Builders of 200 mm wafer coaters, aligners and inspection tools need a dual wafer transfer robot: two arms on one deck, so that one loads a process station while the other unloads it. It works at 18 to 28 °C inside the tool's interlocked enclosure, in clean air that falls from above. Nothing may shed dirt onto a wafer. Wafers are 0.725 mm thick and weigh 53 g. They come from cassettes of 6.35 mm pitch with their own elevator, and must leave them in a straight line. Other stations have fixed pins. We will build 60 a year.

The tool fixes these interfaces:
- Deck seat 800 x 330 mm, with a 25 mm ledge all round.
- Four M8 threads on 195 x 768 mm, centred lengthways; one row lies 65 mm from a long edge.
- Arm axes 450 mm apart, centred lengthways, 135 mm from that edge.
- Wafer's back 90 mm above the deck when lowered, adjustable by 1 mm each way.
- 24 V, four two-phase motor drives of 0.8 A, air at 4.5 bar, vacuum of 60 to 80 kPa, one 37-way D-sub.

| Need | Target |
|---|---|
| Wafer centre from arm axis, at stations | 280 mm or more |
| Swing radius while turning with a wafer | 170 mm or less |
| Turn | 180° or more |
| Lift | 12 mm or more |
| Thickness entering a cassette, to 120 mm from wafer centre | 3 mm or less |
| Sag under a wafer | 0.5 mm or less |
| Grip at 50 kPa | 8 N or more |
| Placing repeats within | 0.2 mm |
| One transfer and return | 10 s or less |
| Hand leaning at wafer centre | 25 N, no damage |
| Height above deck, raised | 120 mm or less |
| Depth below deck top | 260 mm or less |
| Mass | 26 kg or less |
| Loss of power | wafer held, no sudden drop |
| Parts and assembly | under €9,000 |

## Design

**Six motions, four motor drives**

Each arm must lift, turn and reach. That makes six motions, and the tool has four motor drives. Turn and reach need many positions, while the lift needs only two, so both lifts go on air.

The wafer itself is a small load: 53 g is 0.52 N. The hand is the real one. 25 N at the wafer's centre, 318 mm from the axis, gives 8 N m at the shoulder.

**Going straight out of the cassette**

A blade on a linear slide is the obvious way to go straight. Its rail would lie open at wafer level for the whole stroke, and I can't seal a long slot as simply as a round joint. I choose two folding links with belts under covers.

The links are equal, 86 mm between centres. A 58-tooth pulley stands still at the shoulder and drives 29 teeth at the elbow, so the outer link turns back twice as far as the inner one swings out. From the elbow, 18 teeth drive 36 at the wrist, and the paddle keeps its heading. The wrist then runs on a radial line.

With the pad 152 mm from the wrist and the inner link between 15° and 140° off that line, the pad's centre stands at 172 cos 15° + 152 = 318 mm extended and 172 cos 140° + 152 = 20 mm folded. Folded, the wafer sweeps 120 mm and the wrist end 149 mm. Links of 100 mm at the same fold would swing the wrist end to 171 mm, which is over the limit.

A motor at the elbow would save a belt, but a 50 mm motor in place of the 25 mm link would take the raised height from 107 to about 132 mm. The motors go below the deck, downstream of the air.

**Where the motors sit**

Stacking the turn motor under the reach motor would add 50 mm to a depth of 231 mm and break the 260 mm limit. Both therefore stand beside the axis.

The reach motor could stay still and drive through a concentric shaft. The arm would then unfold during a turn whenever the two motors fell out of step. I let the reach motor ride on the turning carriage, where the fold holds whatever the turn does. The price is a flexing ribbon cable.

Both motors are NEMA 23 steppers with 22-tooth pinions. 110 teeth on the turn pulley give 5:1, and 88 on the reach pulley give 4:1. At 0.24 N m from the motor that is 1.2 and 0.96 N m. Strain-wave gears would be stiffer, but the cost aim rules them out. All pulleys have zero-gap grooves, and wave washers preload the bearing pairs at turn, elbow and wrist: their centres are only 8.5 to 10 mm apart, so any play would tilt the wafer.

**A cage that rises through the deck**

Disc, posts, guide rods and a bottom plate form a cage that carries the whole drive, and a compact cylinder lifts it 15 mm. Its 32 mm bore gives 804 mm² x 0.45 MPa = 362 N against a cage of about 50 N. Throttles set the speed.

Two 10 mm rods run in four ball bushes whose centres are 41 mm apart. The hand's 8 N m puts about 8,000 / (2 x 41) = 98 N on each bush, which is rated at 372 N. Two springs carry most of the cage when it is lowered, 46 N, and 17 N when it is raised, so they shouldn't lift it alone; 46 N is within a tenth of the cage's weight, so both must be measured before release. A threaded stud in the piston rod trims the height by 1.5 mm each way.

The deck is 12 mm aluminium and weighs 6.5 kg. In steel it would weigh 19 kg and break the mass limit. Two uprights under its middle carry a foot plate with a cylinder at each end. M5 screws hold the foot plate to the uprights: their centres lie 6 mm from its edge, and an M6 countersink of 12.8 mm would break out.

**A blade for a 6.35 mm slot**

The paddle is 2 mm aluminium with a 0.4 mm pad, 2.4 mm in all. Its neck is 35 mm wide. With the vacuum channel cut in, its second moment is about 21 mm⁴, so a wafer bends it 0.52 x 134.5³ / (3 x 69,000 x 21) = 0.29 mm. Even a solid 1.5 mm blade would bend 0.62 mm.

A C-shaped groove 3 mm wide and 80 mm long grips with 240 mm² x 0.05 MPa = 12 N at 50 kPa. Vacuum reaches it through a rotary union, hollow shafts and tubes inside the links.

The hub under the paddle turns on the wrist shaft. Two cone-point screws lock it from the rim, so a fitter can aim the paddle after it is on.

**Making sixty**

At 60 machines a year, moulds or dies for castings would be spread over only 120 links of each kind. Plates, links and paddles are milled from 6061. Round parts are turned: pulleys in aluminium, except the stainless shoulder pulley, and housings, turn tube and nuts in stainless 303. Milled pockets need corner radii and an open side; on the links it faces down, away from the wafer. Covers and guide flanges are laser-cut sheet.

The arm's shafts are 17-4PH. At the elbow shaft's weakest section the hand gives 25 x 236 / 39.8 mm³ = 148 MPa, too near the yield of 303 for a notched shaft. Bearings, belts, motors, cylinders, valves, bushes and fittings are bought.

**Putting it together**

1. Manifold, vacuum switches and cylinders go on the foot plate, then the service upright with its wired board, then the plain upright.
2. The cage plates with posts and rods go onto the cylinders. Guide blocks slide down the rods, springs stand on them, and the deck follows.
3. Each drive is built on the bench with its arm, lowered through the deck and screwed to its cage from above.
4. Cables are laid into the cage plate's open notch and plugged through a hand hole.
5. Hubs and paddles go on last and are aimed.

**Check against the brief**

- Deck seat, M8 pattern and axes: met; the deck is 800 x 330 mm, with holes on 195 x 768 mm, one row 65 mm from the edge, and axes 450 mm apart, 135 mm in. Below it, cage and guides reach about 90 mm from the axes' line and 310 mm from the middle; the ledge leaves 110 and 375 mm.
- Wafer height: met, 90.4 mm, with 1.5 mm of trim each way.
- Straight path: follows from the exact 2:1 and 1:2 ratios; to be tested.
- Reach: met, 318 mm.
- Swing: met, 149 mm at the fold stop.
- Turn: met, 200°.
- Lift: met, 15 mm.
- Blade thickness: met, 2.4 mm; the thicker hub begins 134 mm from the wafer's centre.
- Sag: 0.29 mm in the paddle; links and joints add to that, so the total is to be tested.
- Grip: met, 12 N by area.
- Repeating within 0.2 mm: to be tested from 18 to 28 °C, as 10 °C alone lengthens the aluminium reach by 0.07 mm.
- Transfer: four full reaches of 125° at 150°/s, two half turns at 180°/s and two lifts take about 6.3 s, before ramps; to be tested.
- Hand: the shafts carry it, 148 MPa against a yield of about 725 MPa. The paddle bends about 14 mm and sees 25 x 134.5 x 1.04 / 21 = 167 MPa, within the yield of 6061-T6, at least 240 MPa. The elbow bearings, 9.5 mm between centres, see 25 x 236 / 9.5 = 620 N, and the smaller wrist bearings 25 x 152 / 8.5 = 447 N. I estimate the static limit of both pairs at about 35 N on the pad, so the reserve is small; to be tested.
- Height: met, 107 mm raised, or 108.5 mm at full trim.
- Depth: met, 231 mm.
- Mass: 23 kg estimated; to be weighed.
- Loss of power: missed, as the lift's shut-in air can't yet be let out safely; holding wafer and cage is to be tested. The grip valve is open at rest and a non-return keeps the vacuum; the lift valve shuts the air in, and the cage settles as that leaks. Turn and reach have no brakes and can be pushed by hand. After a stop in mid-stroke the shut-in air can still drive the cage with up to 362 N when a fitter opens a line, and crush fingers. Before release each cylinder must therefore be given a hand valve, reached clear of the cage, that vents both its lines together; the model still lacks these valves. To be worked out are a valve that keeps the two lines apart until it opens both, its tees and hoses past the cables' loops, and, with the tool's builder, a place that a fitter can reach once the robot is in the tool.
- Supplies: met; four steppers at 0.8 A, 24 V valves and switches, air at 4.5 bar, vacuum of 60 to 80 kPa, above the grip's 50 kPa, and one 37-way D-sub.
- Cleanliness: the arm's belts run under covers, and motors and guides lie below the deck; particles are to be tested.
- Cost: not costed; quotes and assembly hours must be set against the €9,000 before release. Belts, steppers and stock-cut parts serve it.

Two more weak spots are the price of the small cage. The ribbon bends to a radius of about 10 mm, so it is a wearing part with a plug at each end. Its life is to be tested, and a way to change it worked out, as a guide block stands close behind the cage's plug. And changing a reach motor means lifting the whole drive out.

design.py (build123d, millimetres) builds the pieces and their assembly, and ends with product, the parts list, where each made piece names the folder of its shop programs. Its other words: bodies: what moves as one, the first standing still; joins: how the copies of a body hold; joints: a tree, each at 0 in the pose drawn; stops: copies that meet at the end of a range; couples: gears, screws, belts and cables; springs: their two ends; order: each copy with the way it comes from, and how far; show: about six seconds of the product at work; stands: false if it is held, hung or bolted down; mounted: what a wall, door or bench holds; bends: pressed aside as the other moves; part_of: the larger machine; carries: the load of its use; yearly: how many are made in a year; spec: the ratings, loads, sizes and flows of such a product; drives: what moves each axis; tools: tool points with their payload; harnesses: wires and cables with their ends, holds and runs, cut to length. Part 1 of 5:

FILE: design.py
"""Dual 200 mm wafer transfer robot: two lift, turn and reach arms on one deck."""
import math
import re
from collections import defaultdict
from types import SimpleNamespace

from build123d import *


# Each robot has its own plan coordinates: origin on its axis, +y toward the middle of the deck.
# Heights (_Z) are undersides, over the floor, with the cage as robot A has it.

# ---- Fasteners, bearings, seals
CLEAR = {2: 2.4, 3: 3.4, 4: 4.5, 5: 5.5, 6: 6.6}
PITCH = {2: 0.4, 3: 0.5, 4: 0.7, 5: 0.8, 6: 1, 8: 1.25}
CAP_HEAD = {3: (5.5, 2.5), 4: (7, 3), 5: (8.5, 4), 6: (10, 5)}  # head, key
SUNK_HEAD = {3: (5.6, 1.65), 4: (8.96, 2.48), 5: (10, 2.8), 6: (12, 3.3)}  # across and high, at most: DIN 963 and 965, ISO 10642, DIN 7991
COUNTERSINK = {3: 6.5, 4: 8.96, 5: 10.8, 6: 12.8}  # the highest head does not stand proud
CONE_POINT = 0.75  # across the tip of an M3 set screw, ISO 4027
WASHERS = {4: (9, 4.3, 0.8), 6: (12, 6.4, 1.6)}  # ISO 7089
BEARINGS = {"6804": (20, 32, 7, 23.8), "6800": (10, 19, 5, 12.9), "698": (8, 19, 6, 11.5), "688": (8, 16, 5, 10.6)}  # bore, outside, width, inner ring
ABUTMENTS, RAISED = {"6804": (23, 29), "6800": (12.6, 16), "698": (10, 17), "688": (10, 14)}, 0.5  # shoulders for the inner and the outer ring, and how high they stand
SLIP = 0.03  # off a shaft or pilot that slides into its bore
TIGHT = 0.005  # off the seats and journals of ball bearings: outer rings are pressed, and shafts slide through the inner rings
# At turn, elbow and wrist a wave washer pushes the two outer rings apart, and so takes up whatever play the pair has. One of them slides for this,
# in slow retaining compound, which sets once the nut is tight.
BONDED = 0.02  # on the seat of that ring
WAVE_WASHERS = {"6804": (31.6, 26.4, 0.4, 1.6), "698": (18.6, 15.3, 0.25, 1), "688": (15.6, 12.8, 0.2, 0.9)}  # outside, bore, strip, fitted height
WAVES = 3
DOWEL_FIT = 0.02  # off the hole that a dowel is pressed into, and on the one that slips over it
CHAMFER = 0.3  # on turned corners
LEAD_IN, RELIEF = (0.6, 0.5), (0.4, 0.5)  # on the diameter, and long: at the mouth of a seat; under a ground shoulder
FLAT = 0.5  # deep, under a set screw or a fitting
FINE_PITCH, FINE_RELIEF, SPANNER_PIN = 0.5, 0.8, 1.5  # ring nuts: their thread, its relief (DIN 76), and their holes for a pin spanner
SEAL_CORD, SEAL_WIDTH, SEAL_DEPTH = 1, 1.5, 0.75
SEAL_GROOVE = SEAL_WIDTH, SEAL_DEPTH

# ---- Frame
PLATE = 12
DECK_X, DECK_LENGTH, DECK_Z = (-135, 195), 800, 219
AXIS_Y = 225
OPENING_WIDTH, OPENING_Y = 170, (-84, 97)
HOST_HOLE, HOST_HOLES = 10, [(x, s * 384) for x in (-70, 125) for s in (-1, 1)]
FOOT_WIDTH, FOOT_LENGTH = 96, 510
UPRIGHT_X, UPRIGHT_LENGTH, UPRIGHT_HEIGHT = (FOOT_WIDTH - PLATE) / 2, 244, DECK_Z - PLATE
UPRIGHT_SCREWS_Y = (-85, -36.5, 36.5, 85)
UPRIGHT_SCREWS = [(s * UPRIGHT_X, y) for s in (-1, 1) for y in UPRIGHT_SCREWS_Y]
DECK_SCREW = 6
FOOT_SCREW, UPRIGHT_TAPPED = 5, 18  # a larger countersink would break the foot plate's edge
WINDOW, WINDOW_Z = (180, 56), 165  # hand hole in the plain upright, which faces the board's plugs and lamps

# ---- Lift
CYL_SIDE, CYL_LENGTH, CYL_BORE, CYL_CAP, CYL_PORT, ROD_D = 50, 59.5, 32, 15, 8, 12
CYL_SCREWS = [(x, y) for x in (-16, 16) for y in (-16, 16)]
CYL_GROOVE, CYL_GROOVE_OFF, CYL_SWITCH, CYL_SWITCH_Z = (4, 6), 4.5, 22, 16
TIE_SCREW, TIE_SCREW_HEAD, TIE_SCREW_SOCKET, TIE_SCREW_TAPPED, WIPER = (8, 18), (16, 7.5), (10, 2.5), 16, (15, 2)
G18 = 9.73  # G1/8
STROKE, LIFTED, ROD_OUT = 15, 1, 6  # the lift serves open chucks and pins; at a cassette it stays down, and the host's elevator makes the pick
ROD_TOP = PLATE + CYL_LENGTH + ROD_OUT + LIFTED
COLUMN_X, POST_Y, GUIDE_Y = 70, -70, 80
POSTS = [(s * COLUMN_X, POST_Y) for s in (-1, 1)]
GUIDES = [(s * COLUMN_X, GUIDE_Y) for s in (-1, 1)]
POST_D, GUIDE_D, COLUMN_TAPPED = 20, 10, 15
BLOCK_WIDTH, BLOCK_DEPTH, BLOCK_HEIGHT, BLOCK_Z = 40, 30, 77, 128
BLOCK_MID, BLOCK_TOP = BLOCK_Z + BLOCK_HEIGHT / 2, BLOCK_Z + BLOCK_HEIGHT
BLOCK_SCREWS, BLOCK_SINK_D, BLOCK_SINK, BLOCK_CHAMFER = [(14, 21), (-14, -21)], 10, 8, 0.5
GUIDE_PLATE = AXIS_Y - UPRIGHT_LENGTH / 2 - GUIDE_Y - BLOCK_DEPTH / 2
GUIDE_PLATE_SCREWS = [(UPRIGHT_X - COLUMN_X, z) for z in (-20, 20)]
BUSH_D, BUSH_LENGTH, BUSH_GAP, BUSH_START = 19, 29, 12, 3
BUSH_BORE_DEPTH, BUSH_SPACER, CIRCLIP_GROOVE = BUSH_START + 2 * BUSH_LENGTH + BUSH_GAP, (18.8, 14), (20, 1.1)  # DIN 472
SPRING_D, SPRING_WIRE, SPRING_COILS, SPRING_FREE = 15, 1.1, 4, 52  # lowered, two push with 46 N against a cage of 50

# ---- Cage
SLAB, SLAB_TAPPED = 6, 5.1  # blind M3
CAGE_X, CAGE_Y, CAGE_Z = (-85, 80), (-82, 90), 106
CAGE_TOP = CAGE_Z + SLAB
KEY_HOLE, KEY_HOLES = 13, [(x, y) for x in (-65, 23) for y in (-24, 65)]
NOTCH_X, NOTCH_Y, NOTCH_WIDTH = -58, 51, 11
DISC_D, DISC_Z, DISC_KEY_HOLE, SPARE_HOLES = 260, 234, 6, [(-61.5, 66), (-79.5, 38.5)]
DISC_TOP, COLUMN_LENGTH = DISC_Z + SLAB, DISC_Z - CAGE_TOP
CUP_D, CUP_HEIGHT, CUP_RECESS, CUP_SCREW_R, STUD_HEAD = 38, 8.5, 4.2, 14, (18, 4)  # floating rod coupling
STUD_THREAD, STUD_RELIEF, STUD_SHANK, ROD_FLATS = 8, (6, 2.5), 22.5, (10, 5)  # DIN 76 relief
STUD_IN_ROD, ROD_TAPPED = 12.5, 16  # the stud sets the paddle's height, 1.5 each way, and a thin nut locks it
CUP_BORES = [(ROD_D + 1, CUP_HEIGHT - CUP_RECESS), (STUD_HEAD[0] + 1, CUP_RECESS)]

# ---- Belts: T2.5, 6 wide
BELT_PITCH, BELT_WIDTH, BELT_LAND, BELT_BACK = 2.5, 6, 0.25, 0.35
BELT_TOOTH, GROOVE = (1.5, 1, 0.7), (1.5, 0.95, 0.75)  # wide, narrow, deep: every pulley has the zero-gap groove, which the tooth fills
PINION_TEETH, TURN_TEETH, REACH_TEETH = 22, 110, 88
SHOULDER_TEETH, ELBOW_TEETH, FIXED_TEETH, WRIST_TEETH = 58, 29, 18, 36
BELT_TEETH = {"Turn": 127, "Reach": 100, "Inner": 116, "Outer": 98}
TURN_CENTRES, REACH_CENTRES, TAKE_UP = 66.9, 49, 2.5  # each motor's plate slides so far in slots
FACE = 8  # toothed width of the small pulleys

# ---- Motors: NEMA 23, round body
MOTOR_SIDE, MOTOR_D, MOTOR_LENGTH, MOTOR_FLANGE, MOTOR_PILOT = 56.4, 56, 50, 5, 38.1
MOTOR_SHAFT, MOTOR_FRONT, MOTOR_REAR, MOTOR_BELL, MOTOR_STATOR = 6.35, 21, 18, 14.5, 18
MOTOR_FLAT, MOTOR_HOLE = MOTOR_SHAFT / 2 - 0.5, 5.2
MOTOR_SCREWS = [(x, y) for x in (-23.57, 23.57) for y in (-23.57, 23.57)]
MOTOR_LEADS_AT, MOTOR_GROMMET = (225, -31), (6, 1)  # where the leads leave the stator: angle and height; across, and proud
PINION_HUB, PINION_HUB_D, PINION_FLANGE, PINION_FLANGE_D = 5, 14, 1, 21

# ---- Turn axis
HUB_D, HOUSING_TOP = 40, 251
HOUSING_FLANGE, HOUSING_SCREW_R = (59, 4.5), 25.5
HOUSING_Z, FLANGE_TOP = DISC_Z - 4, DISC_TOP + HOUSING_FLANGE[1]
MAIN_GAP = 3  # between the main bearings
NUT_Z, NUT_D, NUT_HEIGHT, NUT_PITCH, NUT_PIN_R, NUT_PIN = HOUSING_Z + 2 * BEARINGS["6804"][2] + MAIN_GAP, 31, 4, 1, 13, (2, 2)  # M20 x 1
NUT_RELIEF_D = 18.4  # DIN 76
TUBE_D, TUBE_NOSE, TUBE_BORE, TUBE_SPIGOT, TUBE_FLANGE, TUBE_TOP = 20, 16, 11, 28, (58, 4), 268
HUB_SCREWS, TUBE_FLATS, FLAT_LENGTH = (0, 90), (180, 270), 6  # the shoulder and reach pulleys each have two set screws, on two flats
TURN_PULLEY_Z, TURN_PULLEY_HEIGHT, TURN_SCREW_R, TURN_SINK_D, TURN_SINK = 208, 12, 24, 8, 5
TURN_BELT_Z = TURN_PULLEY_Z + TURN_PULLEY_HEIGHT / 2
TURN_MOTOR_Z = 199.5
SPACERS, SPACER_LENGTH = [(s * 37.5, 65) for s in (-1, 1)], DISC_Z - TURN_MOTOR_Z - SLAB
BAR, BAR_Y, BAR_SCREWS_X, BAR_TAPPED = (50, 6, 15), 50, (-20, 20), 9
SENSOR_D, SENSOR_LENGTH, SENSOR_GAP = 4, 24, 0.3  # the gap is set with a feeler: on its aluminium cam the turn switch has 0.4 of its range

# ---- Carriage: x runs from the axis to the reach motor
CARRIAGE_R, CARRIAGE_END, END_BLOCK, END_TAPPED = 31.5, 77, 15, 10
TONGUE, TONGUE_NOTCH = (10, 3), (20, 3)  # wide and high; long, and its corners. The end block slides straight, and the home switch keeps its angle
CARRIAGE_TOP_Z, CARRIAGE_TOP = TURN_PULLEY_Z + TURN_PULLEY_HEIGHT, 5
TURN_SENSOR_Z, TURN_CAM_R = CARRIAGE_TOP_Z + CARRIAGE_TOP / 2, 35
MOTOR_PLATE_Z, REACH_BELT_Z = 182.5, 199
END_SCREWS = [(CARRIAGE_END - END_BLOCK / 2, s * 15) for s in (-1, 1)]
REACH_SENSOR_R = 27.5
REACH_PULLEY_Z, REACH_NECK, REACH_HUB, REACH_FACE, REACH_BOSS = 181, (32, 11.5), (48, 3), 9, (23, 3)
REACH_CAM_Z, REACH_CAM_R, CAM_FILLET = REACH_PULLEY_Z + REACH_NECK[1], 33.5, 2.6
REACH_CAM_EDGES = (-46, 42)  # one for each hand of the arm: it passes the switch as the arm folds home
FLAG, FLAG_SCREW_R, FLAG_SCREW_IN, FLAG_TAPPED = 1, 20.5, 18, 7  # steel under the cam, for the switch's full range; its screws stand so many degrees in
REACH_SET_Z, REACH_SHAFT_Z = 9.3, REACH_PULLEY_Z + 3  # a key reaches the set screws over the motor plate
REACH_SHAFT_D, REACH_SHAFT_BORES = 10, ((5.3, 42), 6)  # drilled so deep from below, and the rest from above
SHAFT_MOUTH, MOUTH_LEAD_IN = (5.5, 7), 0.4  # reamed for the vacuum flange's O-ring
STOP_D, STOP_LENGTH, TURN_PIN_LENGTH, REACH_PIN_LENGTH, STOP_GROOVE = 3, 10, 8, 12, (4, 2.5)  # hard stops
TURN_STOP_R, TURN_STOP_AT, REACH_STOP_R, REACH_STOP_AT = 25.5, 262, 30, 30

# ---- Arm
LINK, SHOULDER_R, ELBOW_R, WRIST_R = 86, 32.5, 25, 17.5
COVER, WALL, ROOF, SEAT = 2, 5, 4, 1
INNER_Z, INNER_HEIGHT, OUTER_Z, OUTER_HEIGHT = 259, 25, 289, 22
INNER_TOP, OUTER_TOP = INNER_Z + INNER_HEIGHT, OUTER_Z + OUTER_HEIGHT
INNER_COVER_X, OUTER_COVER_X, COVER_EDGE = (24, 74), (23, 59), 2.8  # the covers' screws: along the link, and in from its edge
COVER_TAPPED, SWIVEL_HOLE, TUBE_SLOT = 6, 13, (23, 6)
PULLEY_UP, BOSS_UP, BOSS_R, POCKET_FILLET = 1, 10, 17, 5.5  # over a link's underside
FLANGED_FACE, GUIDE_FLANGE, BEAD = 6.8, 0.5, (0.8, 0.4)  # the rolled bead holds a guide flange on
RING_GAP = 3.5  # between a joint's bearings
# A joint: its bearings, and the lower one's height in the link; its pulley's teeth and two guide flanges (outside, spigot)
ELBOW = SimpleNamespace(kind="698", up=11.5, teeth=ELBOW_TEETH, flange=(26, 19))
WRIST = SimpleNamespace(kind="688", up=11, teeth=WRIST_TEETH, flange=(30.2, 23))
JOINT_NUT, NUT_RECESS, JOINT_SET_Z = (15, 2.6), (15.5, 2.8), 5.6  # a ring nut, sunk in the pulley, clamps it and the inner rings
ARM_BELT_UP = PULLEY_UP + BEAD[1] + GUIDE_FLANGE + FLANGED_FACE / 2
SHOULDER_PULLEY_Z, SHOULDER_BEARING_Z, SHOULDER_SET_Z, SHOULDER_BOSS = 251.5, 269, 3.2, 28  # above the hub
JOINT_D, JOINT_BORE, SHAFT_FLANGE, SHAFT_SCREW_R = 8, 2.5, (30, 6.5), 12  # shafts and flanges
PORT_D, PORT_DOWN, PORT_TAPPED, FLANGE_SEAL = 2, 3.8, 5.5, 8  # the link closes the shaft's bore with an O-ring
PORT_SKEW, TUBE_CORNER, TUBE_FOOT = 13, 44, 22  # the port points so far off the link, and its tube passes the idler before it dives
ELBOW_SHAFT_BORES = (JOINT_BORE, 19), 4
ELBOW_FLATS, WRIST_FLAT, JOINT_FLAT_LENGTH = (114, 285.5), 180, 5  # the elbow has one for each hand of the arm
ELBOW_CAP_D, ELBOW_CAP_SCREW_R, ELBOW_CAP_SINK, ELBOW_CAP_TAPPED, FIXED_NECK, FIXED_BORE = 34, 13.7, (6, 3), 5.5, 12.2, 10.5
FIXED_FLANGE = (19, 16.5), 0.6  # a bevelled boss on the elbow cap is the fixed pulley's lower flange
# Each link's idler presses on the back of its belt. Its stud is eccentric, is held by a hexagon while it is locked, and takes up 1 mm of belt each way.
IDLER_BEARING, IDLER_THROW, IDLER_TAPPED, IDLER_HEAD, IDLER_STEP, IDLER_ROOM = "698", 1.4, 8, (10, 1.6), 0.3, 23
INNER_IDLER = SimpleNamespace(screw=(46.4, -9.3), z=INNER_Z, height=INNER_HEIGHT)
OUTER_IDLER = SimpleNamespace(screw=(44.5, -6.3), z=OUTER_Z, height=OUTER_HEIGHT)
WRIST_RING, WRIST_BODY_D, WRIST_SCREW_R, WRIST_TAPPED = 3.5, 21, 13.5, 7
HUB_Z, HUB_HEIGHT, PADDLE_SCREW_R = OUTER_TOP + WRIST_RING + 0.5, 5, 13.7
# The hub turns on the wrist shaft's spigot. Two cone points in its rim bear under the upper flank of a V groove, draw it onto the collar and lock it, with the paddle on.
WRIST_COLLAR, HUB_BORE, HUB_GROOVE, HUB_SET_SCREWS, HUB_SET_LENGTH = 19, 15, (12.4, 0.5), (180, 270), 10  # the groove's root: across, and wide
SPIGOT_SHORT, WRIST_SEAL, WRIST_SEAL_CORD, WRIST_SEAL_GROOVE = 0.15, 5, 2, (3, 1.35)  # the paddle lies on the hub alone, and a thick O-ring bridges to the shaft
DOWEL, DOWEL_OUT, DOWEL_SLOT = (2.5, 6), 1.8, 0.6  # two in the hub keep the paddle's heading, one in a hole and one in a slot
PADDLE_Z = HUB_Z + HUB_HEIGHT
PADDLE_LENGTH, PADDLE_TIP_D, PADDLE, PAD_D, PAD, CAP = 152, 60, 2, 49, 0.4, 2  # under 2.5 in all, for the slots of a 200 mm cassette
SUCTION_R, SUCTION_WIDTH, SUCTION_ARC, SUCTION_PORT = 16.5, 3, 278, 2.5
NECK_FILLET = 5
CHANNEL, LID, LID_WIDTH, LID_EYE = (3, 1.3), 0.4, 7, 12
LID_SEAT, BOND_LINE = 0.5, 0.05  # the bonded lid lies under the paddle's face
SWIVEL_DROP, ARM_TUBE, FLEXING_BEND = 2.3, (3.2, 2), 10  # the tube's least radius, in diameters

# ---- Vacuum feed, connectors, services
VACUUM_FLANGE, VACUUM_SCREW_R, VACUUM_TAPPED = (34, 5), 12.5, 8
VACUUM_BOSS, SPIGOT_LANDS, SPIGOT_PLAY, UNION_TAPPED = (9.6, 2.5), (3.2, 1.5), 0.05, 5.5  # the flange's spigot enters the reach shaft
SHAFT_SEAL, SHAFT_SEAL_WIDTH = 4, 1.3  # it seals in the bore, wherever the shaft's end lies
UNION_Z, UNION_LENGTH = REACH_PULLEY_Z - VACUUM_FLANGE[1], 14
VACUUM_BLOCK_X, VACUUM_BLOCK_Y, VACUUM_BLOCK = (-13, 8), (-5, 11), 9
VACUUM_BLOCK_SCREWS, VACUUM_BORE, VACUUM_PORT = [(-8, 7), (3, 7)], 2.5, 5
RISER, RISER_HEX, TUBE_NUT, TUBE_NUT_THREAD = (5, 3), 7, (8, 5), (6, 3, 0.75)  # a cap nut at each end clamps the tube on its nipple
RISER_ENDS = CAGE_TOP + VACUUM_BLOCK + RISER_HEX, UNION_Z - UNION_LENGTH
DSUB_Z, DSUB_SCREWS, DSUB_AT, DSUB_SHELL, DSUB_CUPS = 142.5, 33.3, (-13, 9), 6, 10  # 15-way D-sub, IEC 60807-3
DSUB_WAYS, DSUB_CAP, DSUB_CAP_Z, DSUB_RIBBON_UP = 15, (27, 8, 6.5), DSUB_SHELL + 6, 2
RIBBON_PITCH, RIBBON_THICK = 1.27, 1
JACK_POST, JACK_STUD, RETAINER = 5, 10, 1
TERMINAL, TERMINAL_SLEEVE, TERMINAL_UP, TERMINAL_TURN = 16, (4.6, 10), 1.8, 105  # joins the harness's screen to the connector's shell
STALK, CAGE_STALK, CARRIAGE_STALK, STALK_OVER, STALK_TAPPED = 10, (-56, 36.5), (14, 26), 21, 10
LUG_WIDTH, LUG_FOOT, LUG_WALL, LUG_HEEL, LUG_TIP = 5.5, 2, 3, -4, -12
LUG_SCREW = DSUB_AT[0] + STALK / 2, DSUB_AT[1] - 1
LUG_OUTLINE = [(0, LUG_HEEL), (0, LUG_SCREW[1]), (LUG_TIP, LUG_SCREW[1]), (LUG_TIP, LUG_SCREW[1] - LUG_WALL), (-LUG_FOOT, LUG_SCREW[1] - LUG_WALL), (-LUG_FOOT, LUG_HEEL)]
HOST_PLUG, HOST_PLUG_SCREWS, HOST_CUT_OUT = (78, 46), 63.5, (59.7, 12)  # 37-way D-sub, IEC 60807-3: its rear shell is 57.7 x 10.7
HOST_WAYS, HOST_BODY, HOST_RIBBON_DOWN = 37, (55, 8, 17), 15  # its body with the strain relief, under which the ribbon leaves along the upright
MANIFOLD, MANIFOLD_X, MANIFOLD_SCREWS, MANIFOLD_TAPPED = (58, 54, 32), -3, [(-13, -19), (13, 19)], 10
GALLERIES, GALLERY_Z, GALLERY_D, MANIFOLD_PORT, FEED_D = {"exhaust": -15, "air": 0, "vacuum": 15}, 24, 4.2, 6, 2.5
VALVE, COIL, VALVE_SCREWS_Y, VALVE_TAPPED, VALVE_SEAL = (12, 54, 20), (26, 12), (-22, 22), 7, (2.5, 4.6)
VALVE_X = {"A": {"grip": -19.5, "lift": 6.5}, "B": {"grip": 19.5, "lift": -6.5}}  # each grip valve lies in line with its hose, beside the cables' loops
VALVE_FEEDS = {"lift": ("exhaust", "air"), "grip": ("vacuum",)}  # the grip valve is open at rest; only while its coil has current does it shut, and vent the paddle
OUTLETS = {"raise": ("lift", -2.5, -7.5, 6), "lower": ("lift", 2.5, 7.5, 15), "grip": ("grip", 0, 7.5, 15)}  # valve, port in its base, height of the outlet
INLET_NOTCH = (54, 34)
EXHAUST_Z, EXHAUST_IN = 65, 11  # the passage behind the exhaust elbow
SWITCH, SWITCH_AT, SWITCH_SCREWS_Y, SWITCH_GLAND = (12, 26, 17), {"A": (20, 86), "B": (16, 57)}, (-9, 9), 5
NIPPLE, BARB_HEX, ELBOW_UP, ELBOW_REACH, THROTTLE_UP, THROTTLE_REACH = (2.7, 5), 4, 5.5, 8, 11, 11
BOARD, BOARD_Z, BOARD_OFF, BOARD_HOLE = (150, 56, 1.6), WINDOW_Z, 8, 3.2
BOARD_SCREWS = [(x, y) for x in (-70, 0, 70) for y in (-23, 23)]
HEADER_PITCH, TRUNK_PITCH, TRUNK_WAYS = 2.5, 2 * RIBBON_PITCH, 40  # JST XH; box header, IEC 60603-13
HEADERS = {"turn motor": (13, 19), "harness": (35, 19), "turn home": (56, 19),  # out from the board's middle, and up; one set a robot
           "vacuum": (65.5, -12), "raised": (65.5, 12), "lowered": (65.5, 0), "grip valve": (34, -19), "lift valve": (46, -19)}
SIDE_ENTRY = ("vacuum", "raised", "lowered")  # these open toward the board's ends
PLUG_COLOURS = {"turn home": "white", "vacuum": "blue", "raised": "yellow", "lowered": "black", "lift valve": "red"}  # of the 3-way housings and their headers

# ---- What holds the wiring
HARNESS_D, SWITCH_CABLE_D, HOSE_D, HOSE_BORE = 6.8, 2.6, 4, 2.5
SLEEVED_CORES_D, MOTOR_SLEEVE_D, SWITCH_BUNDLE_D = 6, 4.4, 5.6
LOOP_D = {"harness": 9, "motor": 4.5}  # clips for the two loops from cage to frame; the turn home cable is tied along the harness
TIE_WIDTH, TIE_THICK, EYE, HARNESS_TIE = 4.8, 1.3, 0.6, (-8.3, 0, 9.5)
MOTOR_TIE_DOWN, MOTOR_TIE_WIDTH, MOTOR_TIE_HEAD, MOTOR_TIE_LEADS = 26, 3.6, 125, 60  # the leads lie so far round from its head
SMALL_TIE, SWITCH_TIE_Z, POST_TIE_Z = 2.5, 175.5, 169
SWITCH_TIE_CABLE, POST_TIE_CABLE = (SENSOR_D + SWITCH_CABLE_D) / 2, (0, -(STALK + SWITCH_CABLE_D) / 2)
SPACER_TIE, SPACER_TIE_SLANT = (0, 217), 25  # round the motor spacer, and up: it holds the turn home cable off pinion, belt and guide block
TIE_TAILS = {"A": [(-33, 0), (-178, -5), (-208, -1.5)], "B": [(-33, 0), (-120, -2.5), (-184, -7.5)]}
CLIP_WIDTH, CLIP_STRAP, CLIP_EAR = 9, 1, 5
JACKET_PAST_CLIP, JACKET_PAST_TIE = 20, 8
MOUNT_WIDTH, MOUNT_FOOT, MOUNT_SADDLE, MOUNT_HEIGHT, MOUNT_SLOT = 8, 2, (4, 11), 6, (4, 1.6)  # screwed tie mount; its saddle, from the screw
CLIP_POST, CLIP_POST_AT, CLIP_POST_TURN, CLIP_POST_HOLE, CLIP_SLANT = 27, (-48, 54), 35, 14, 25  # under the cage plate, where the loops begin
LOOP_STANDOFF, STANDOFF_TAPPED, LOOP_CLIPS_Y, LOOP_CLIP_Z = 30, 10, {"harness": 158, "motor": 182}, 118  # on the plain upright under its window, where they end
CAGE_MOUNTS = {"first home mount": (SWITCH_CABLE_D, 24, 54, 180), "second home mount": (SWITCH_CABLE_D, -40, 47, 180),  # the cable, the saddle, and the way from screw to saddle
               "motor mount": (MOTOR_SLEEVE_D, -40, 58, 200)}  # they hold the cables down, under the ribbon
WALL_MOUNT_Y, WALL_MOUNTS_Z = 111, (98, 132)  # for the switches' cables, up each end of the service upright
TRUNK_Z, TRUNK_OFF, TRUNK_CLAMP, TRUNK_CLAMP_SCREWS = 82, HOST_RIBBON_DOWN - 1 - PLATE, (10, 66, 4), 58  # the trunk's level stretch, and the clamp across it
FLOOR_CLIPS = {"A": {"raise": (-1, 128, 180), "lower": (7, 112, 180)},  # for the lift's hoses on the foot plate, with the way to the screw
               "B": {"raise": (8, 128, 0), "lower": (1, 112, 180)}}
HOSE_CLIPS, HOSE_CLIP_Y = {"grip": VACUUM_BLOCK_X[0] - ELBOW_UP, "sense": VACUUM_BLOCK_X[1] + ELBOW_UP}, 83  # they hold the vacuum hoses down, under the ribbon
HOSE_TURNS = 65, -90  # of their elbows on the vacuum block, off the upright

# ---- Travels, and how each robot stands
CARRIAGE_RANGE, FOLD_RANGE, FOLD_HOME = (-182, 18), (15, 140), 135
# carriage: toward the reach motor; heading: the line of reach; fold: the inner link, off that line; parked: the paddle, off that line.
# ports: toward the cylinder's throttles; barbs: their nipples, off the upright; switches: the side of the ports that has the cylinder's switches.
ROBOTS = [
    SimpleNamespace(name="A", base=Location((0, -AXIS_Y, 0)), raised=0, carriage=-22.5, heading=162, fold=FOLD_HOME, parked=0, ports=90, barbs=(-10, 234), switches=1, tie_z=213.5),
    SimpleNamespace(name="B", base=Location((0, AXIS_Y, 0), (0, 0, 180)), raised=8, carriage=-156.5, heading=23, fold=-102, parked=-82.5, ports=180, barbs=(90, 90), switches=-1, tie_z=211.5),
]

UP = (Align.CENTER, Align.CENTER, Align.MIN)
DOWN = (Align.CENTER, Align.CENTER, Align.MAX)


# ======== Features

def ring(radius, count, start=0):
    """Points evenly round a circle."""
    return [polar(radius, start + 360 * k / count) for k in range(count)]


def polar(radius, angle):
    return radius * math.cos(math.radians(angle)), radius * math.sin(math.radians(angle))


def top(z):
    return Plane.XY.offset(z)


def under(z=0):
    return Plane((0, 0, z), x_dir=(1, 0, 0), z_dir=(0, 0, -1))


def flipped(points):
    """Plan points as an underside has them."""
    return [(x, -y) for x, y in points]


def on_frame(robot, points):
    """A robot's plan points, as the frame has them."""
    return [tuple((robot.base * Pos(*p)).position)[:2] for p in points]


def both_robots(points):
    return [p for robot in ROBOTS for p in on_frame(robot, points)]


def radial(radius, angle, z):
    """The plane that touches a round piece and looks outward."""
    return Plane((*polar(radius, angle), z), x_dir=(0, 0, 1), z_dir=(*polar(1, angle), 0))


def half_section(points):
    with BuildSketch(Plane.XZ) as section:
        Polygon(*points, align=None)
    return section.sketch


def contour(steps, z=0, edge=CHAMFER, inside=False):
    """The corners (diameter, z) of a stack of (diameter, height), with the proud ones chamfered. A pair of diameters is a cone."""
    spans = [d if isinstance(d, tuple) else (d, d) for d, _ in steps]
    side, air = (-1, [math.inf]) if inside else (1, [0])
    points = []
    for below, (low, high), above, (_, height) in zip([air] + spans, spans, spans[1:] + [air], steps):
        foot, head = (edge * (low == high and side * (low - other) > 8 * edge) for other in (below[-1], above[0]))
        points += [(low - 2 * side * foot, z), (low, z + foot), (high, z + height - head), (high - 2 * side * head, z + height)]
        z += height
    return list(dict.fromkeys((round(d, 6), round(z, 6)) for d, z in points))


def length_of(steps):
    return sum(height for _, height in steps)


def turned(steps, z=0, edge=CHAMFER, inside=False):
    """Adds a stack of (diameter, height), or bores it out."""
    points = [(d / 2, at) for d, at in contour(steps, z, edge, inside)]
    revolve(half_section([(0, z), *points, (0, points[-1][1])]), Axis.Z, mode=Mode.SUBTRACT if inside else Mode.ADD)


def profile(outside, bores=(), edge=CHAMFER, bore_edge=0):
    """A turned piece: its steps outside and inside, from below."""
    return SimpleNamespace(outside=outside, bores=bores, edge=edge, bore_edge=bore_edge, length=length_of(outside))


def revolved(piece):
    turned(piece.outside, edge=piece.edge)
    if piece.bores:
        turned(piece.bores, edge=piece.bore_edge, inside=True)


def upended(steps):
    return [(d[::-1] if isinstance(d, tuple) else d, height) for d, height in steps[::-1]]


def seat(kind, fit=-TIGHT, deeper=0):
    """The bore for a ball bearing, from its lead-in inward."""
    _, outside, width, _ = BEARINGS[kind]
    return [((outside + LEAD_IN[0], outside + fit), LEAD_IN[1]), (outside + fit, width + deeper - LEAD_IN[1])]


def wave_height(kind):
    return WAVE_WASHERS[kind][-1]


def sprung_seat(kind, gap):
    """The bore for a pair's sliding ring and its wave washer, and the shoulder that fills the rest of the gap between the pair."""
    return [*seat(kind, BONDED, wave_height(kind)), (ABUTMENTS[kind][1], gap - wave_height(kind))]


def journal(kind, length):
    """The ground part of a shaft for ball bearings, from the relief at its shoulder outward."""
    d, (deep, long) = BEARINGS[kind][0], RELIEF
    return [(d - deep, long), ((d - deep, d - TIGHT), long), (d - TIGHT, length - 2 * long)]


def fine_thread(d, length):
    """The end of a shaft for a ring nut, from the relief outward."""
    root, lead = d - FINE_RELIEF, FINE_RELIEF / 2
    return [(root, FINE_RELIEF), ((root, d), FINE_PITCH), (d, length - FINE_RELIEF - FINE_PITCH - lead), ((d, root), lead)]


def flatted(d, angles, z, length):
    with Locations(*[radial(d / 2 - FLAT, angle, z) for angle in angles]):
        Box(length, d, d, align=UP, mode=Mode.SUBTRACT)


def seal_groove(bore, width, depth, z):
    """A face groove whose inner wall holds an O-ring against the vacuum."""
    with BuildSketch(top(z)) as groove:
        Circle(bore / 2 + width)
        Circle(bore / 2, mode=Mode.SUBTRACT)
    extrude(groove.sketch, -depth, mode=Mode.SUBTRACT)


def arc_slot(radius, start, arc, width):
    with BuildSketch() as slot:
        with BuildLine(mode=Mode.PRIVATE):
            middle = CenterArc((0, 0), radius, start, arc)
        SlotArc(middle, width)
    return slot.sketch


def bored(steps, z=0, at=(0, 0)):
    """Cuts a stack of (diameter, height)."""
    for d, height in steps:
        with Locations((*at, z)):
            Cylinder(d / 2, height, align=UP, mode=Mode.SUBTRACT)
        z += height


def holes(face, points, d, depth):
    with Locations(*[face.location * Pos(*p) for p in points]):
        Cylinder(d / 2, depth, align=DOWN, mode=Mode.SUBTRACT)


def countersunk(face, points, size, depth):
    holes(face, points, CLEAR[size], depth)
    with Locations(*[face.location * Pos(*p) for p in points]):
        Cone(size / 2, COUNTERSINK[size] / 2, (COUNTERSINK[size] - size) / 2, align=DOWN, mode=Mode.SUBTRACT)


def oblong(xs, ys, radius=0, z=0):
    """A rectangle between two x and two y."""
    with BuildSketch(top(z)) as sketch:
        with Locations((sum(xs) / 2, sum(ys) / 2)):
            Rectangle(xs[1] - xs[0], ys[1] - ys[0])
        if radius:
            fillet(sketch.vertices(), radius)
    return sketch.sketch


def centred(size):
    return -size / 2, size / 2


def hexagon(flats, z=0):
    with BuildSketch(top(z)) as sketch:
        RegularPolygon(flats / 2, 6, major_radius=False)
    return sketch.sketch


def sector(radius, start, arc, z=0):
    with BuildSketch(top(z)) as sketch:
        with BuildLine():
            rim = CenterArc((0, 0), radius, start, arc)
            Polyline(rim @ 1, (0, 0), rim @ 0)
        make_face()
    return sketch.sketch


def d_shape(length, width, z=0, corner=2.4):
    """The outline of a D-sub's shell."""
    with BuildSketch(top(z)) as shape:
        Trapezoid(length + 0.6, width, 80)
        fillet(shape.vertices(), corner)
    return shape.sketch


def wraps(wheels):
    """For wheels (x, y, r) in anticlockwise order, the angles at which a band runs on and off each. A wheel on the band's back has a negative radius."""
    off = [math.degrees(math.atan2(b[1] - a[1], b[0] - a[0]) - math.acos((a[2] - b[2]) / math.dist(a[:2], b[:2]))) for a, b in zip(wheels, wheels[1:] + wheels[:1])]
    return [(off[k - 1], off[k - 1] + (off[k] - off[k - 1]) % math.copysign(360, wheel[2])) for k, wheel in enumerate(wheels)]


def on_wheel(wheel, angle, out=0):
    return Vector(wheel[:2]) + Vector(polar(wheel[2] + out, angle))


def band(wheels, out=0, z=0):
    """The outline of arcs and tangents round the wheels."""
    arcs = [[on_wheel(wheel, a, out) for a in (on, (on + off) / 2, off)] for wheel, (on, off) in zip(wheels, wraps(wheels))]
    with BuildSketch(top(z)) as sketch:
        with BuildLine():
            for k, arc in enumerate(arcs):
                Line(arcs[k - 1][2], arc[0])
                ThreePointArc(*arc)
        make_face()
    return sketch.sketch


def pitch_r(teeth):
    return teeth * BELT_PITCH / (2 * math.pi)


def tip_d(teeth):
    return 2 * (pitch_r(teeth) - BELT_LAND)


def grooved(teeth, z, height):
    """Cuts the grooves of a T2.5 pulley (DIN 7721)."""
    wide, narrow, deep = GROOVE
    with BuildSketch(top(z)) as grooves:
        with PolarLocations(tip_d(teeth) / 2, teeth):
            Polygon((0, -wide / 2), (0, wide / 2), (-deep, narrow / 2), (-deep, -narrow / 2), align=None)
    extrude(grooves.sketch, height, dir=(0, 0, 1), mode=Mode.SUBTRACT)


# ======== Hole circles

HOUSING_SCREWS, TURN_SCREWS, VACUUM_SCREWS, NUT_PINS = ring(HOUSING_SCREW_R, 6, 30), ring(TURN_SCREW_R, 6), ring(VACUUM_SCREW_R, 3), ring(NUT_PIN_R, 4)
SHAFT_SCREWS, ELBOW_CAP_SCREWS, WRIST_SCREWS, PADDLE_SCREWS = ring(SHAFT_SCREW_R, 4, 45), ring(ELBOW_CAP_SCREW_R, 4, 45), ring(WRIST_SCREW_R, 3), ring(PADDLE_SCREW_R, 4, 55)
DOWELS_AT = 110
DOWELS = ring(PADDLE_SCREW_R, 2, DOWELS_AT)
CUP_SCREWS, FLANGE_SCREWS = ring(CUP_SCREW_R, 3, 90), ring(SHAFT_SCREW_R, 4, 45 - PORT_SKEW)
FLAG_SCREWS = [polar(FLAG_SCREW_R, edge + side * FLAG_SCREW_IN) for edge, side in zip(REACH_CAM_EDGES, (1, -1))]
REACH_SET_SCREWS = [180 + PORT_SKEW + angle for angle in HUB_SCREWS]
TURN_PIN, REACH_PIN = polar(TURN_STOP_R, TURN_STOP_AT), polar(REACH_STOP_R, REACH_STOP_AT)


# ======== Frame

def make_deck():
    with BuildPart() as deck:
        extrude(oblong(DECK_X, centred(DECK_LENGTH)), PLATE)
        for robot in ROBOTS:
            extrude(robot.base * oblong(centred(OPENING_WIDTH), OPENING_Y, 6.5), PLATE, mode=Mode.SUBTRACT)
        countersunk(top(PLATE), UPRIGHT_SCREWS, DECK_SCREW, PLATE)
        holes(top(PLATE), HOST_HOLES, HOST_HOLE, PLATE)  # for the host tool's M8 screws
    return deck.part


def switch_screws(robot):
    x, y = SWITCH_AT[robot.name]
    return [(x, y + along) for along in SWITCH_SCREWS_Y]


SWITCH_SCREWS = [p for robot in ROBOTS for p in on_frame(robot, switch_screws(robot))]
MANIFOLD_FIXINGS = [(MANIFOLD_X + x, y) for x, y in MANIFOLD_SCREWS]


def clip_axis(d):
    """Where a cable runs through its clip, from the clip's screw."""
    return -d / 2 - CLIP_EAR, 0, d / 2 + CLIP_STRAP


def clip_at(face, d, x, y, angle):
    """The place of a clip that holds its cable over that point of a face."""
    return face * Pos(x, y) * Rot(Z=angle) * Pos(X=-clip_axis(d)[0])


def mount_at(face, x, y, angle):
    """The place of a tie mount whose saddle lies over that point of a face."""
    return face * Pos(x, y) * Rot(Z=angle) * Pos(X=-sum(MOUNT_SADDLE) / 2)


def floor_clip(r, name):
    return clip_at(r.base * Pos(Z=PLATE), HOSE_D, *FLOOR_CLIPS[r.name][name])


def hose_clip(name):
    return clip_at(Pos(Z=CAGE_TOP), HOSE_D, HOSE_CLIPS[name], HOSE_CLIP_Y, 180)


CAGE_MOUNT_PLACES = {name: mount_at(Pos(Z=CAGE_TOP), *place) for name, (_, *place) in CAGE_MOUNTS.items()}

FLOOR_CLIP_SCREWS = [tuple(floor_clip(r, name).position)[:2] for r in ROBOTS for name in FLOOR_CLIPS[r.name]]
CAGE_CLIP_SCREWS = [tuple(place.position)[:2] for place in (*map(hose_clip, HOSE_CLIPS), *CAGE_MOUNT_PLACES.values())]


def make_foot_plate():
    with BuildPart() as plate:
        extrude(oblong(centred(FOOT_WIDTH), centred(FOOT_LENGTH), 5), PLATE)
        countersunk(under(), UPRIGHT_SCREWS, FOOT_SCREW, PLATE)
        countersunk(under(), both_robots(CYL_SCREWS), 6, PLATE)
        countersunk(under(), flipped(MANIFOLD_FIXINGS), 4, PLATE)
        holes(top(PLATE), SWITCH_SCREWS + FLOOR_CLIP_SCREWS, 3, PLATE)
    return plate.part


UPRIGHT_EDGES = (top(UPRIGHT_HEIGHT), DECK_SCREW), (under(), FOOT_SCREW)


def upright_plate():
    Box(PLATE, UPRIGHT_LENGTH, UPRIGHT_HEIGHT, align=UP)
    for edge, size in UPRIGHT_EDGES:
        holes(edge, [(0, y) for y in UPRIGHT_SCREWS_Y], size, UPRIGHT_TAPPED)
    for angle in (90, -90):
        holes(radial(UPRIGHT_LENGTH / 2, angle, BLOCK_MID - PLATE), [(z, 0) for _, z in GUIDE_PLATE_SCREWS], 5, UPRIGHT_TAPPED)


UPRIGHT_FACE = Plane((PLATE / 2, 0, -PLATE), x_dir=(0, 1, 0), z_dir=(1, 0, 0))
UPRIGHT_BACK = Plane((-PLATE / 2, 0, -PLATE), x_dir=(0, 1, 0), z_dir=(-1, 0, 0))
PLAIN_IN = Pos(-UPRIGHT_X, 0, PLATE) * UPRIGHT_FACE.location
SERVICE_OUT = Plane((FOOT_WIDTH / 2, 0, 0), x_dir=(0, 1, 0), z_dir=(1, 0, 0)).location
SERVICE_IN = SERVICE_OUT * Pos(Z=-PLATE) * Rot(Y=180)  # its x runs toward robot A
TRUNK_CLAMP_AT = SERVICE_IN * Pos(-HOST_PLUG[0] / 2, TRUNK_Z)
CLAMP_SCREWS = [(0, y) for y in centred(TRUNK_CLAMP_SCREWS)]


def end_of(r):
    """Toward which end of the deck a robot stands."""
    return math.copysign(1, r.base.position.Y)


def loop_standoff(r, name):
    return clip_at(PLAIN_IN, LOOP_D[name], end_of(r) * (AXIS_Y - LOOP_CLIPS_Y[name]), LOOP_CLIP_Z, 90 + 90 * end_of(r))


def wall_mounts(r):
    return [mount_at(SERVICE_IN, -end_of(r) * WALL_MOUNT_Y, z, angle) for z, angle in zip(WALL_MOUNTS_Z, (-90, 90))]


CLIP_SCREWS = [tuple(loop_standoff(r, name).position)[1:] for r in ROBOTS for name in LOOP_D]
EXHAUST_PORTS = [radial(UPRIGHT_LENGTH / 2, -90, EXHAUST_Z - PLATE),  # in the service upright's end, and in its inner face
                 Plane((-PLATE / 2, EXHAUST_IN - UPRIGHT_LENGTH / 2, EXHAUST_Z - PLATE), x_dir=(0, 1, 0), z_dir=(-1, 0, 0))]
EXHAUST_DEPTHS = EXHAUST_IN + FEED_D / 2, PLATE / 2 + FEED_D / 2
SERVICE_SIDE_SCREWS = [*[(y, BOARD_Z + z) for y, z in BOARD_SCREWS], *[(HOST_PLUG[0] + y, HOST_PLUG[1]) for y in centred(HOST_PLUG_SCREWS)],
                       *[tuple(place.position)[1:] for r in ROBOTS for place in wall_mounts(r)], *[tuple((TRUNK_CLAMP_AT * Pos(*p)).position)[1:] for p in CLAMP_SCREWS]]


def make_upright():
    with BuildPart() as upright:
        upright_plate()
        with BuildSketch(UPRIGHT_FACE):
            with Locations((0, WINDOW_Z)):
                RectangleRounded(*WINDOW, 12)
        extrude(amount=-PLATE, mode=Mode.SUBTRACT)
        countersunk(UPRIGHT_BACK, flipped(CLIP_SCREWS), 3, PLATE)
    return upright.part


def make_service_upright():
    """The upright that carries the host's connector, the board and the exhaust, with a notch for the inlets."""
    with BuildPart() as upright:
        upright_plate()
        holes(UPRIGHT_FACE, SERVICE_SIDE_SCREWS, 3, PLATE)
        with BuildSketch(UPRIGHT_FACE):
            with Locations(HOST_PLUG):
                add(d_shape(*HOST_CUT_OUT, corner=3))
            with Locations((0, PLATE)):
                RectangleRounded(INLET_NOTCH[0], 2 * INLET_NOTCH[1], 7)
        extrude(amount=-PLATE, mode=Mode.SUBTRACT)
        for port, depth in zip(EXHAUST_PORTS, EXHAUST_DEPTHS):
            holes(port, [(0, 0)], FEED_D, depth)
            holes(port, [(0, 0)], 5, VACUUM_PORT)
    return upright.part


def make_guide_plate():
    """Joins a guide block to the end of an upright; its origin lies behind the middle of the block."""
    with BuildPart() as plate:
        extrude(oblong((UPRIGHT_X - PLATE / 2 - COLUMN_X, BLOCK_WIDTH / 2), centred(BLOCK_HEIGHT)), GUIDE_PLATE)
        holes(top(GUIDE_PLATE), GUIDE_PLATE_SCREWS, CLEAR[5], GUIDE_PLATE)
        holes(top(GUIDE_PLATE), BLOCK_SCREWS, 5, GUIDE_PLATE)
    return plate.part


def make_guide_block():
    front = Plane((0, -BLOCK_DEPTH / 2, BLOCK_HEIGHT / 2), x_dir=(1, 0, 0), z_dir=(0, -1, 0))
    with BuildPart() as block:
        Box(BLOCK_WIDTH, BLOCK_DEPTH, BLOCK_HEIGHT, align=UP)
        chamfer(block.edges().filter_by(Axis.Z), BLOCK_CHAMFER)
        bored([(GUIDE_D + 1, BLOCK_HEIGHT)])
        turned([((BUSH_D + 2 * BLOCK_CHAMFER, BUSH_D), BLOCK_CHAMFER), (BUSH_D, BUSH_BORE_DEPTH - BLOCK_CHAMFER)], edge=0, inside=True)
        bored([CIRCLIP_GROOVE], BUSH_START - CIRCLIP_GROOVE[1])
        holes(front, BLOCK_SCREWS, CLEAR[5], BLOCK_DEPTH)
        holes(front, BLOCK_SCREWS, BLOCK_SINK_D, BLOCK_SINK)
    return block.part


def sleeve(outside, bore, height):
    with BuildPart() as tube:
        Cylinder(outside / 2, height, align=UP)
        bored([(bore, height)])
    return tube.part


def bush_spacer_profile():
    return profile(*[[(d, BUSH_GAP)] for d in BUSH_SPACER])


def make_bush_spacer():
    with BuildPart() as spacer:
        revolved(bush_spacer_profile())
    return spacer.part


# ======== Cage

def make_cage_plate():
    with BuildPart() as plate:
        extrude(oblong(CAGE_X, CAGE_Y), SLAB)
        with BuildSketch():  # the harness goes down through this notch
            SlotCenterPoint((CAGE_X[0], NOTCH_Y), (NOTCH_X - NOTCH_WIDTH / 2, NOTCH_Y), NOTCH_WIDTH)
        extrude(amount=SLAB, mode=Mode.SUBTRACT)
        holes(top(SLAB), KEY_HOLES, KEY_HOLE, SLAB)
        holes(top(SLAB), CAGE_CLIP_SCREWS, 3, SLAB)
        countersunk(top(SLAB), [CLIP_POST_AT], 4, SLAB)
        holes(under(), flipped(CUP_SCREWS), 3, SLAB_TAPPED)
        countersunk(under(), flipped(POSTS + GUIDES), 6, SLAB)
        countersunk(under(), flipped([CAGE_STALK]), 4, SLAB)
        countersunk(under(), flipped(VACUUM_BLOCK_SCREWS), 3, SLAB)
    return plate.part


def turn_stops():
    """The two pins in the disc that the turn tube's pin meets."""
    apart = 2 * math.degrees(math.asin(STOP_D / 2 / TURN_STOP_R))
    return [polar(TURN_STOP_R, TURN_STOP_AT + end + side * apart) for end, side in zip(CARRIAGE_RANGE, (-1, 1))]


def make_disc():
    with BuildPart() as disc:
        turned([(DISC_D, SLAB)])
        bored([(HUB_D, SLAB)])
        countersunk(top(SLAB), POSTS + GUIDES + SPACERS, 6, SLAB)
        holes(top(SLAB), HOUSING_SCREWS, 3, SLAB_TAPPED)
        holes(top(SLAB), turn_stops() + SPARE_HOLES, STOP_D, SLAB)
        countersunk(top(SLAB), [(x, BAR_Y) for x in BAR_SCREWS_X], 3, SLAB)
        holes(top(SLAB), [(0, BAR_Y)], DISC_KEY_HOLE, SLAB)  # for the key to the home switch's set screw
    return disc.part


def column(d, length, tapped):
    """A round bar with M6 in both ends."""
    with BuildPart() as bar:
        turned([(d, length)])
        for end in (top(length), under()):
            holes(end, [(0, 0)], 6, tapped)
    return bar.part


def make_post():
    return column(POST_D, COLUMN_LENGTH, COLUMN_TAPPED)


def make_guide_rod():
    return column(GUIDE_D, COLUMN_LENGTH, COLUMN_TAPPED)


def make_motor_spacer():
    return column(POST_D, SPACER_LENGTH, SPACER_LENGTH)


def rod_stud_profile():
    (relief_d, relief), lead = STUD_RELIEF, (STUD_THREAD - STUD_RELIEF[0]) / 2
    return profile([((relief_d, STUD_THREAD), lead), (STUD_THREAD, STUD_SHANK - relief - 3 * lead), ((STUD_THREAD, relief_d), 2 * lead), STUD_RELIEF,
                    (ROD_D, CAGE_Z - ROD_TOP + STUD_IN_ROD - STUD_SHANK - STUD_HEAD[1]), STUD_HEAD])


def spanner_flats(z):
    across, length = ROD_FLATS
    with Locations(*[(x, 0, z) for x in centred(2 * across)]):
        Box(across, ROD_D, length, align=UP, mode=Mode.SUBTRACT)


def make_rod_stud():
    """Screwed into the piston rod and locked by a nut; its head floats in the coupling cup."""
    with BuildPart() as stud:
        revolved(rod_stud_profile())
        spanner_flats(STUD_SHANK)
    return stud.part


def coupling_cup_profile():
    return profile([(CUP_D, CUP_HEIGHT)], CUP_BORES)


def make_coupling_cup():
    with BuildPart() as cup:
        revolved(coupling_cup_profile())
        holes(top(CUP_HEIGHT), CUP_SCREWS, CLEAR[3], CUP_HEIGHT)
    return cup.part


def bearing_housing_profile():
    _, outside, width, _ = BEARINGS["6804"]
    room, lead = NUT_D + 2, 2 * LEAD_IN[1]
    return profile([(HUB_D - SLIP, DISC_TOP - HOUSING_Z), HOUSING_FLANGE, (HUB_D, HOUSING_TOP - FLANGE_TOP)],
                   [*sprung_seat("6804", MAIN_GAP), (outside - TIGHT, width), ((outside - TIGHT, room), lead), (room, HOUSING_TOP - NUT_Z - lead)])


def make_bearing_housing():
    with BuildPart() as housing:
        revolved(bearing_housing_profile())
        countersunk(top(FLANGE_TOP - HOUSING_Z), HOUSING_SCREWS, 3, HOUSING_FLANGE[1])
    return housing.part


def make_turn_motor_plate():
    """Its origin is the motor's axis."""
    side, (x, y) = 28.5, (SPACERS[1][0] + POST_D / 2, SPACERS[1][1] - TURN_CENTRES)
    right = [(side, -side), (x, y - POST_D / 2), (x, y + POST_D / 2), (side, side)]
    with BuildPart() as plate:
        with BuildSketch():
            Polygon(*right, *[(-px, py) for px, py in right[::-1]], align=None)
        extrude(amount=SLAB)
        bored([(MOTOR_PILOT + 0.1, SLAB)])
        holes(top(SLAB), MOTOR_SCREWS, 5, SLAB)
        with BuildSketch():  # slots that set the belt's tension
            with Locations(*[(sx, y) for sx, _ in SPACERS]):
                SlotCenterToCenter(TAKE_UP, CLEAR[6], rotation=90)
        extrude(amount=SLAB, mode=Mode.SUBTRACT)
    return plate.part


def make_sensor_bar():
    length, thick, height = BAR
    down = DISC_Z - TURN_SENSOR_Z
    with BuildPart() as bar:
        Box(length, thick, height, align=UP)
        holes(top(height), [(x, 0) for x in BAR_SCREWS_X], 3, BAR_TAPPED)
        holes(top(height), [(0, 0)], 3, down)
        holes(radial(thick / 2, 90, height - down), [(0, 0)], SENSOR_D + 0.1, thick)
    return bar.part


# ======== Carriage

def turn_tube_profile():
    """Spigot and flange for the carriage, journal, relief and thread for the lock nut, and the nose for the shoulder pulley."""
    spigot, lead = TURN_PULLEY_HEIGHT + CARRIAGE_TOP, 0.7 * NUT_PITCH
    return profile([(TUBE_SPIGOT - SLIP, spigot), TUBE_FLANGE, (ABUTMENTS["6804"][0], HOUSING_Z - TURN_PULLEY_Z - spigot - TUBE_FLANGE[1]),
                    *journal("6804", NUT_Z - HOUSING_Z - NUT_PITCH - LEAD_IN[1]), ((TUBE_D - TIGHT, TUBE_D - LEAD_IN[0]), LEAD_IN[1]),
                    (NUT_RELIEF_D, NUT_PITCH), ((NUT_RELIEF_D, TUBE_D), NUT_PITCH),
                    (TUBE_D, SHOULDER_PULLEY_Z - NUT_Z - NUT_PITCH - lead), ((TUBE_D, TUBE_D - 2 * lead), lead),
                    (TUBE_NOSE - SLIP, TUBE_TOP - SHOULDER_PULLEY_Z)],
                   [*seat("6800"), (ABUTMENTS["6800"][1], RAISED), (TUBE_BORE, TUBE_TOP - TURN_PULLEY_Z - BEARINGS["6800"][2] - RAISED)])


def make_turn_tube():
    flange = top(TURN_PULLEY_HEIGHT + CARRIAGE_TOP + TUBE_FLANGE[1])
    with BuildPart() as tube:
        revolved(turn_tube_profile())
        flatted(TUBE_NOSE, TUBE_FLATS, SHOULDER_PULLEY_Z + SHOULDER_SET_Z - TURN_PULLEY_Z, FLAT_LENGTH)
        holes(flange, TURN_SCREWS, 4, TUBE_FLANGE[1])
        holes(flange, [TURN_PIN], STOP_D, TUBE_FLANGE[1])
    return tube.part


def lock_nut_profile():
    return profile([(ABUTMENTS["6804"][0], RAISED), (NUT_D, NUT_HEIGHT - RAISED)], [(TUBE_D, NUT_HEIGHT)], edge=0.2)


def make_lock_nut():
    """Clamps the inner rings of the main bearings; it takes a pin spanner."""
    with BuildPart() as nut:
        revolved(lock_nut_profile())
        holes(top(NUT_HEIGHT), NUT_PINS, *NUT_PIN)
    return nut.part


def turn_pulley_profile():
    return profile([(tip_d(TURN_TEETH), TURN_PULLEY_HEIGHT)], [(TUBE_SPIGOT, TURN_PULLEY_HEIGHT)], edge=0, bore_edge=CHAMFER)


def make_turn_pulley():
    with BuildPart() as pulley:
        revolved(turn_pulley_profile())
        holes(under(), TURN_SCREWS, CLEAR[4], TURN_PULLEY_HEIGHT)
        holes(under(), TURN_SCREWS, TURN_SINK_D, TURN_SINK)
        holes(top(TURN_PULLEY_HEIGHT), [REACH_PIN], STOP_D - DOWEL_FIT, TURN_PULLEY_HEIGHT)
        grooved(TURN_TEETH, 0, TURN_PULLEY_HEIGHT)
    return pulley.part


def carriage_outline():
    with BuildSketch() as outline:
        Circle(CARRIAGE_R)
        Rectangle(CARRIAGE_END, 2 * CARRIAGE_R, align=(Align.MIN, Align.CENTER))
        fillet(outline.vertices().group_by(Axis.X)[-1], 2)
    return outline.sketch


def make_carriage_top():
    with BuildPart() as plate:
        with BuildSketch() as outline:
            add(carriage_outline())
            add(sector(TURN_CAM_R, 180, 95))  # home cam
            fillet([outline.vertices().sort_by_distance((*polar(CARRIAGE_R, angle), 0))[0] for angle in (180, 275)], CAM_FILLET)
        extrude(amount=CARRIAGE_TOP)
        bored([(TUBE_SPIGOT, CARRIAGE_TOP)])
        holes(top(CARRIAGE_TOP), TURN_SCREWS, CLEAR[4], CARRIAGE_TOP)
        with BuildSketch():  # block, motor plate and motor slide in these to tension the reach belt
            with Locations(*END_SCREWS):
                SlotCenterToCenter(TAKE_UP, CLEAR[4])
            with Locations((CARRIAGE_END, 0)):
                RectangleRounded(2 * TONGUE_NOTCH[0], TONGUE[0], TONGUE_NOTCH[1])
        extrude(amount=CARRIAGE_TOP, mode=Mode.SUBTRACT)
    return plate.part


def end_block_outline():
    return oblong(centred(END_BLOCK), centred(2 * CARRIAGE_R), 2)
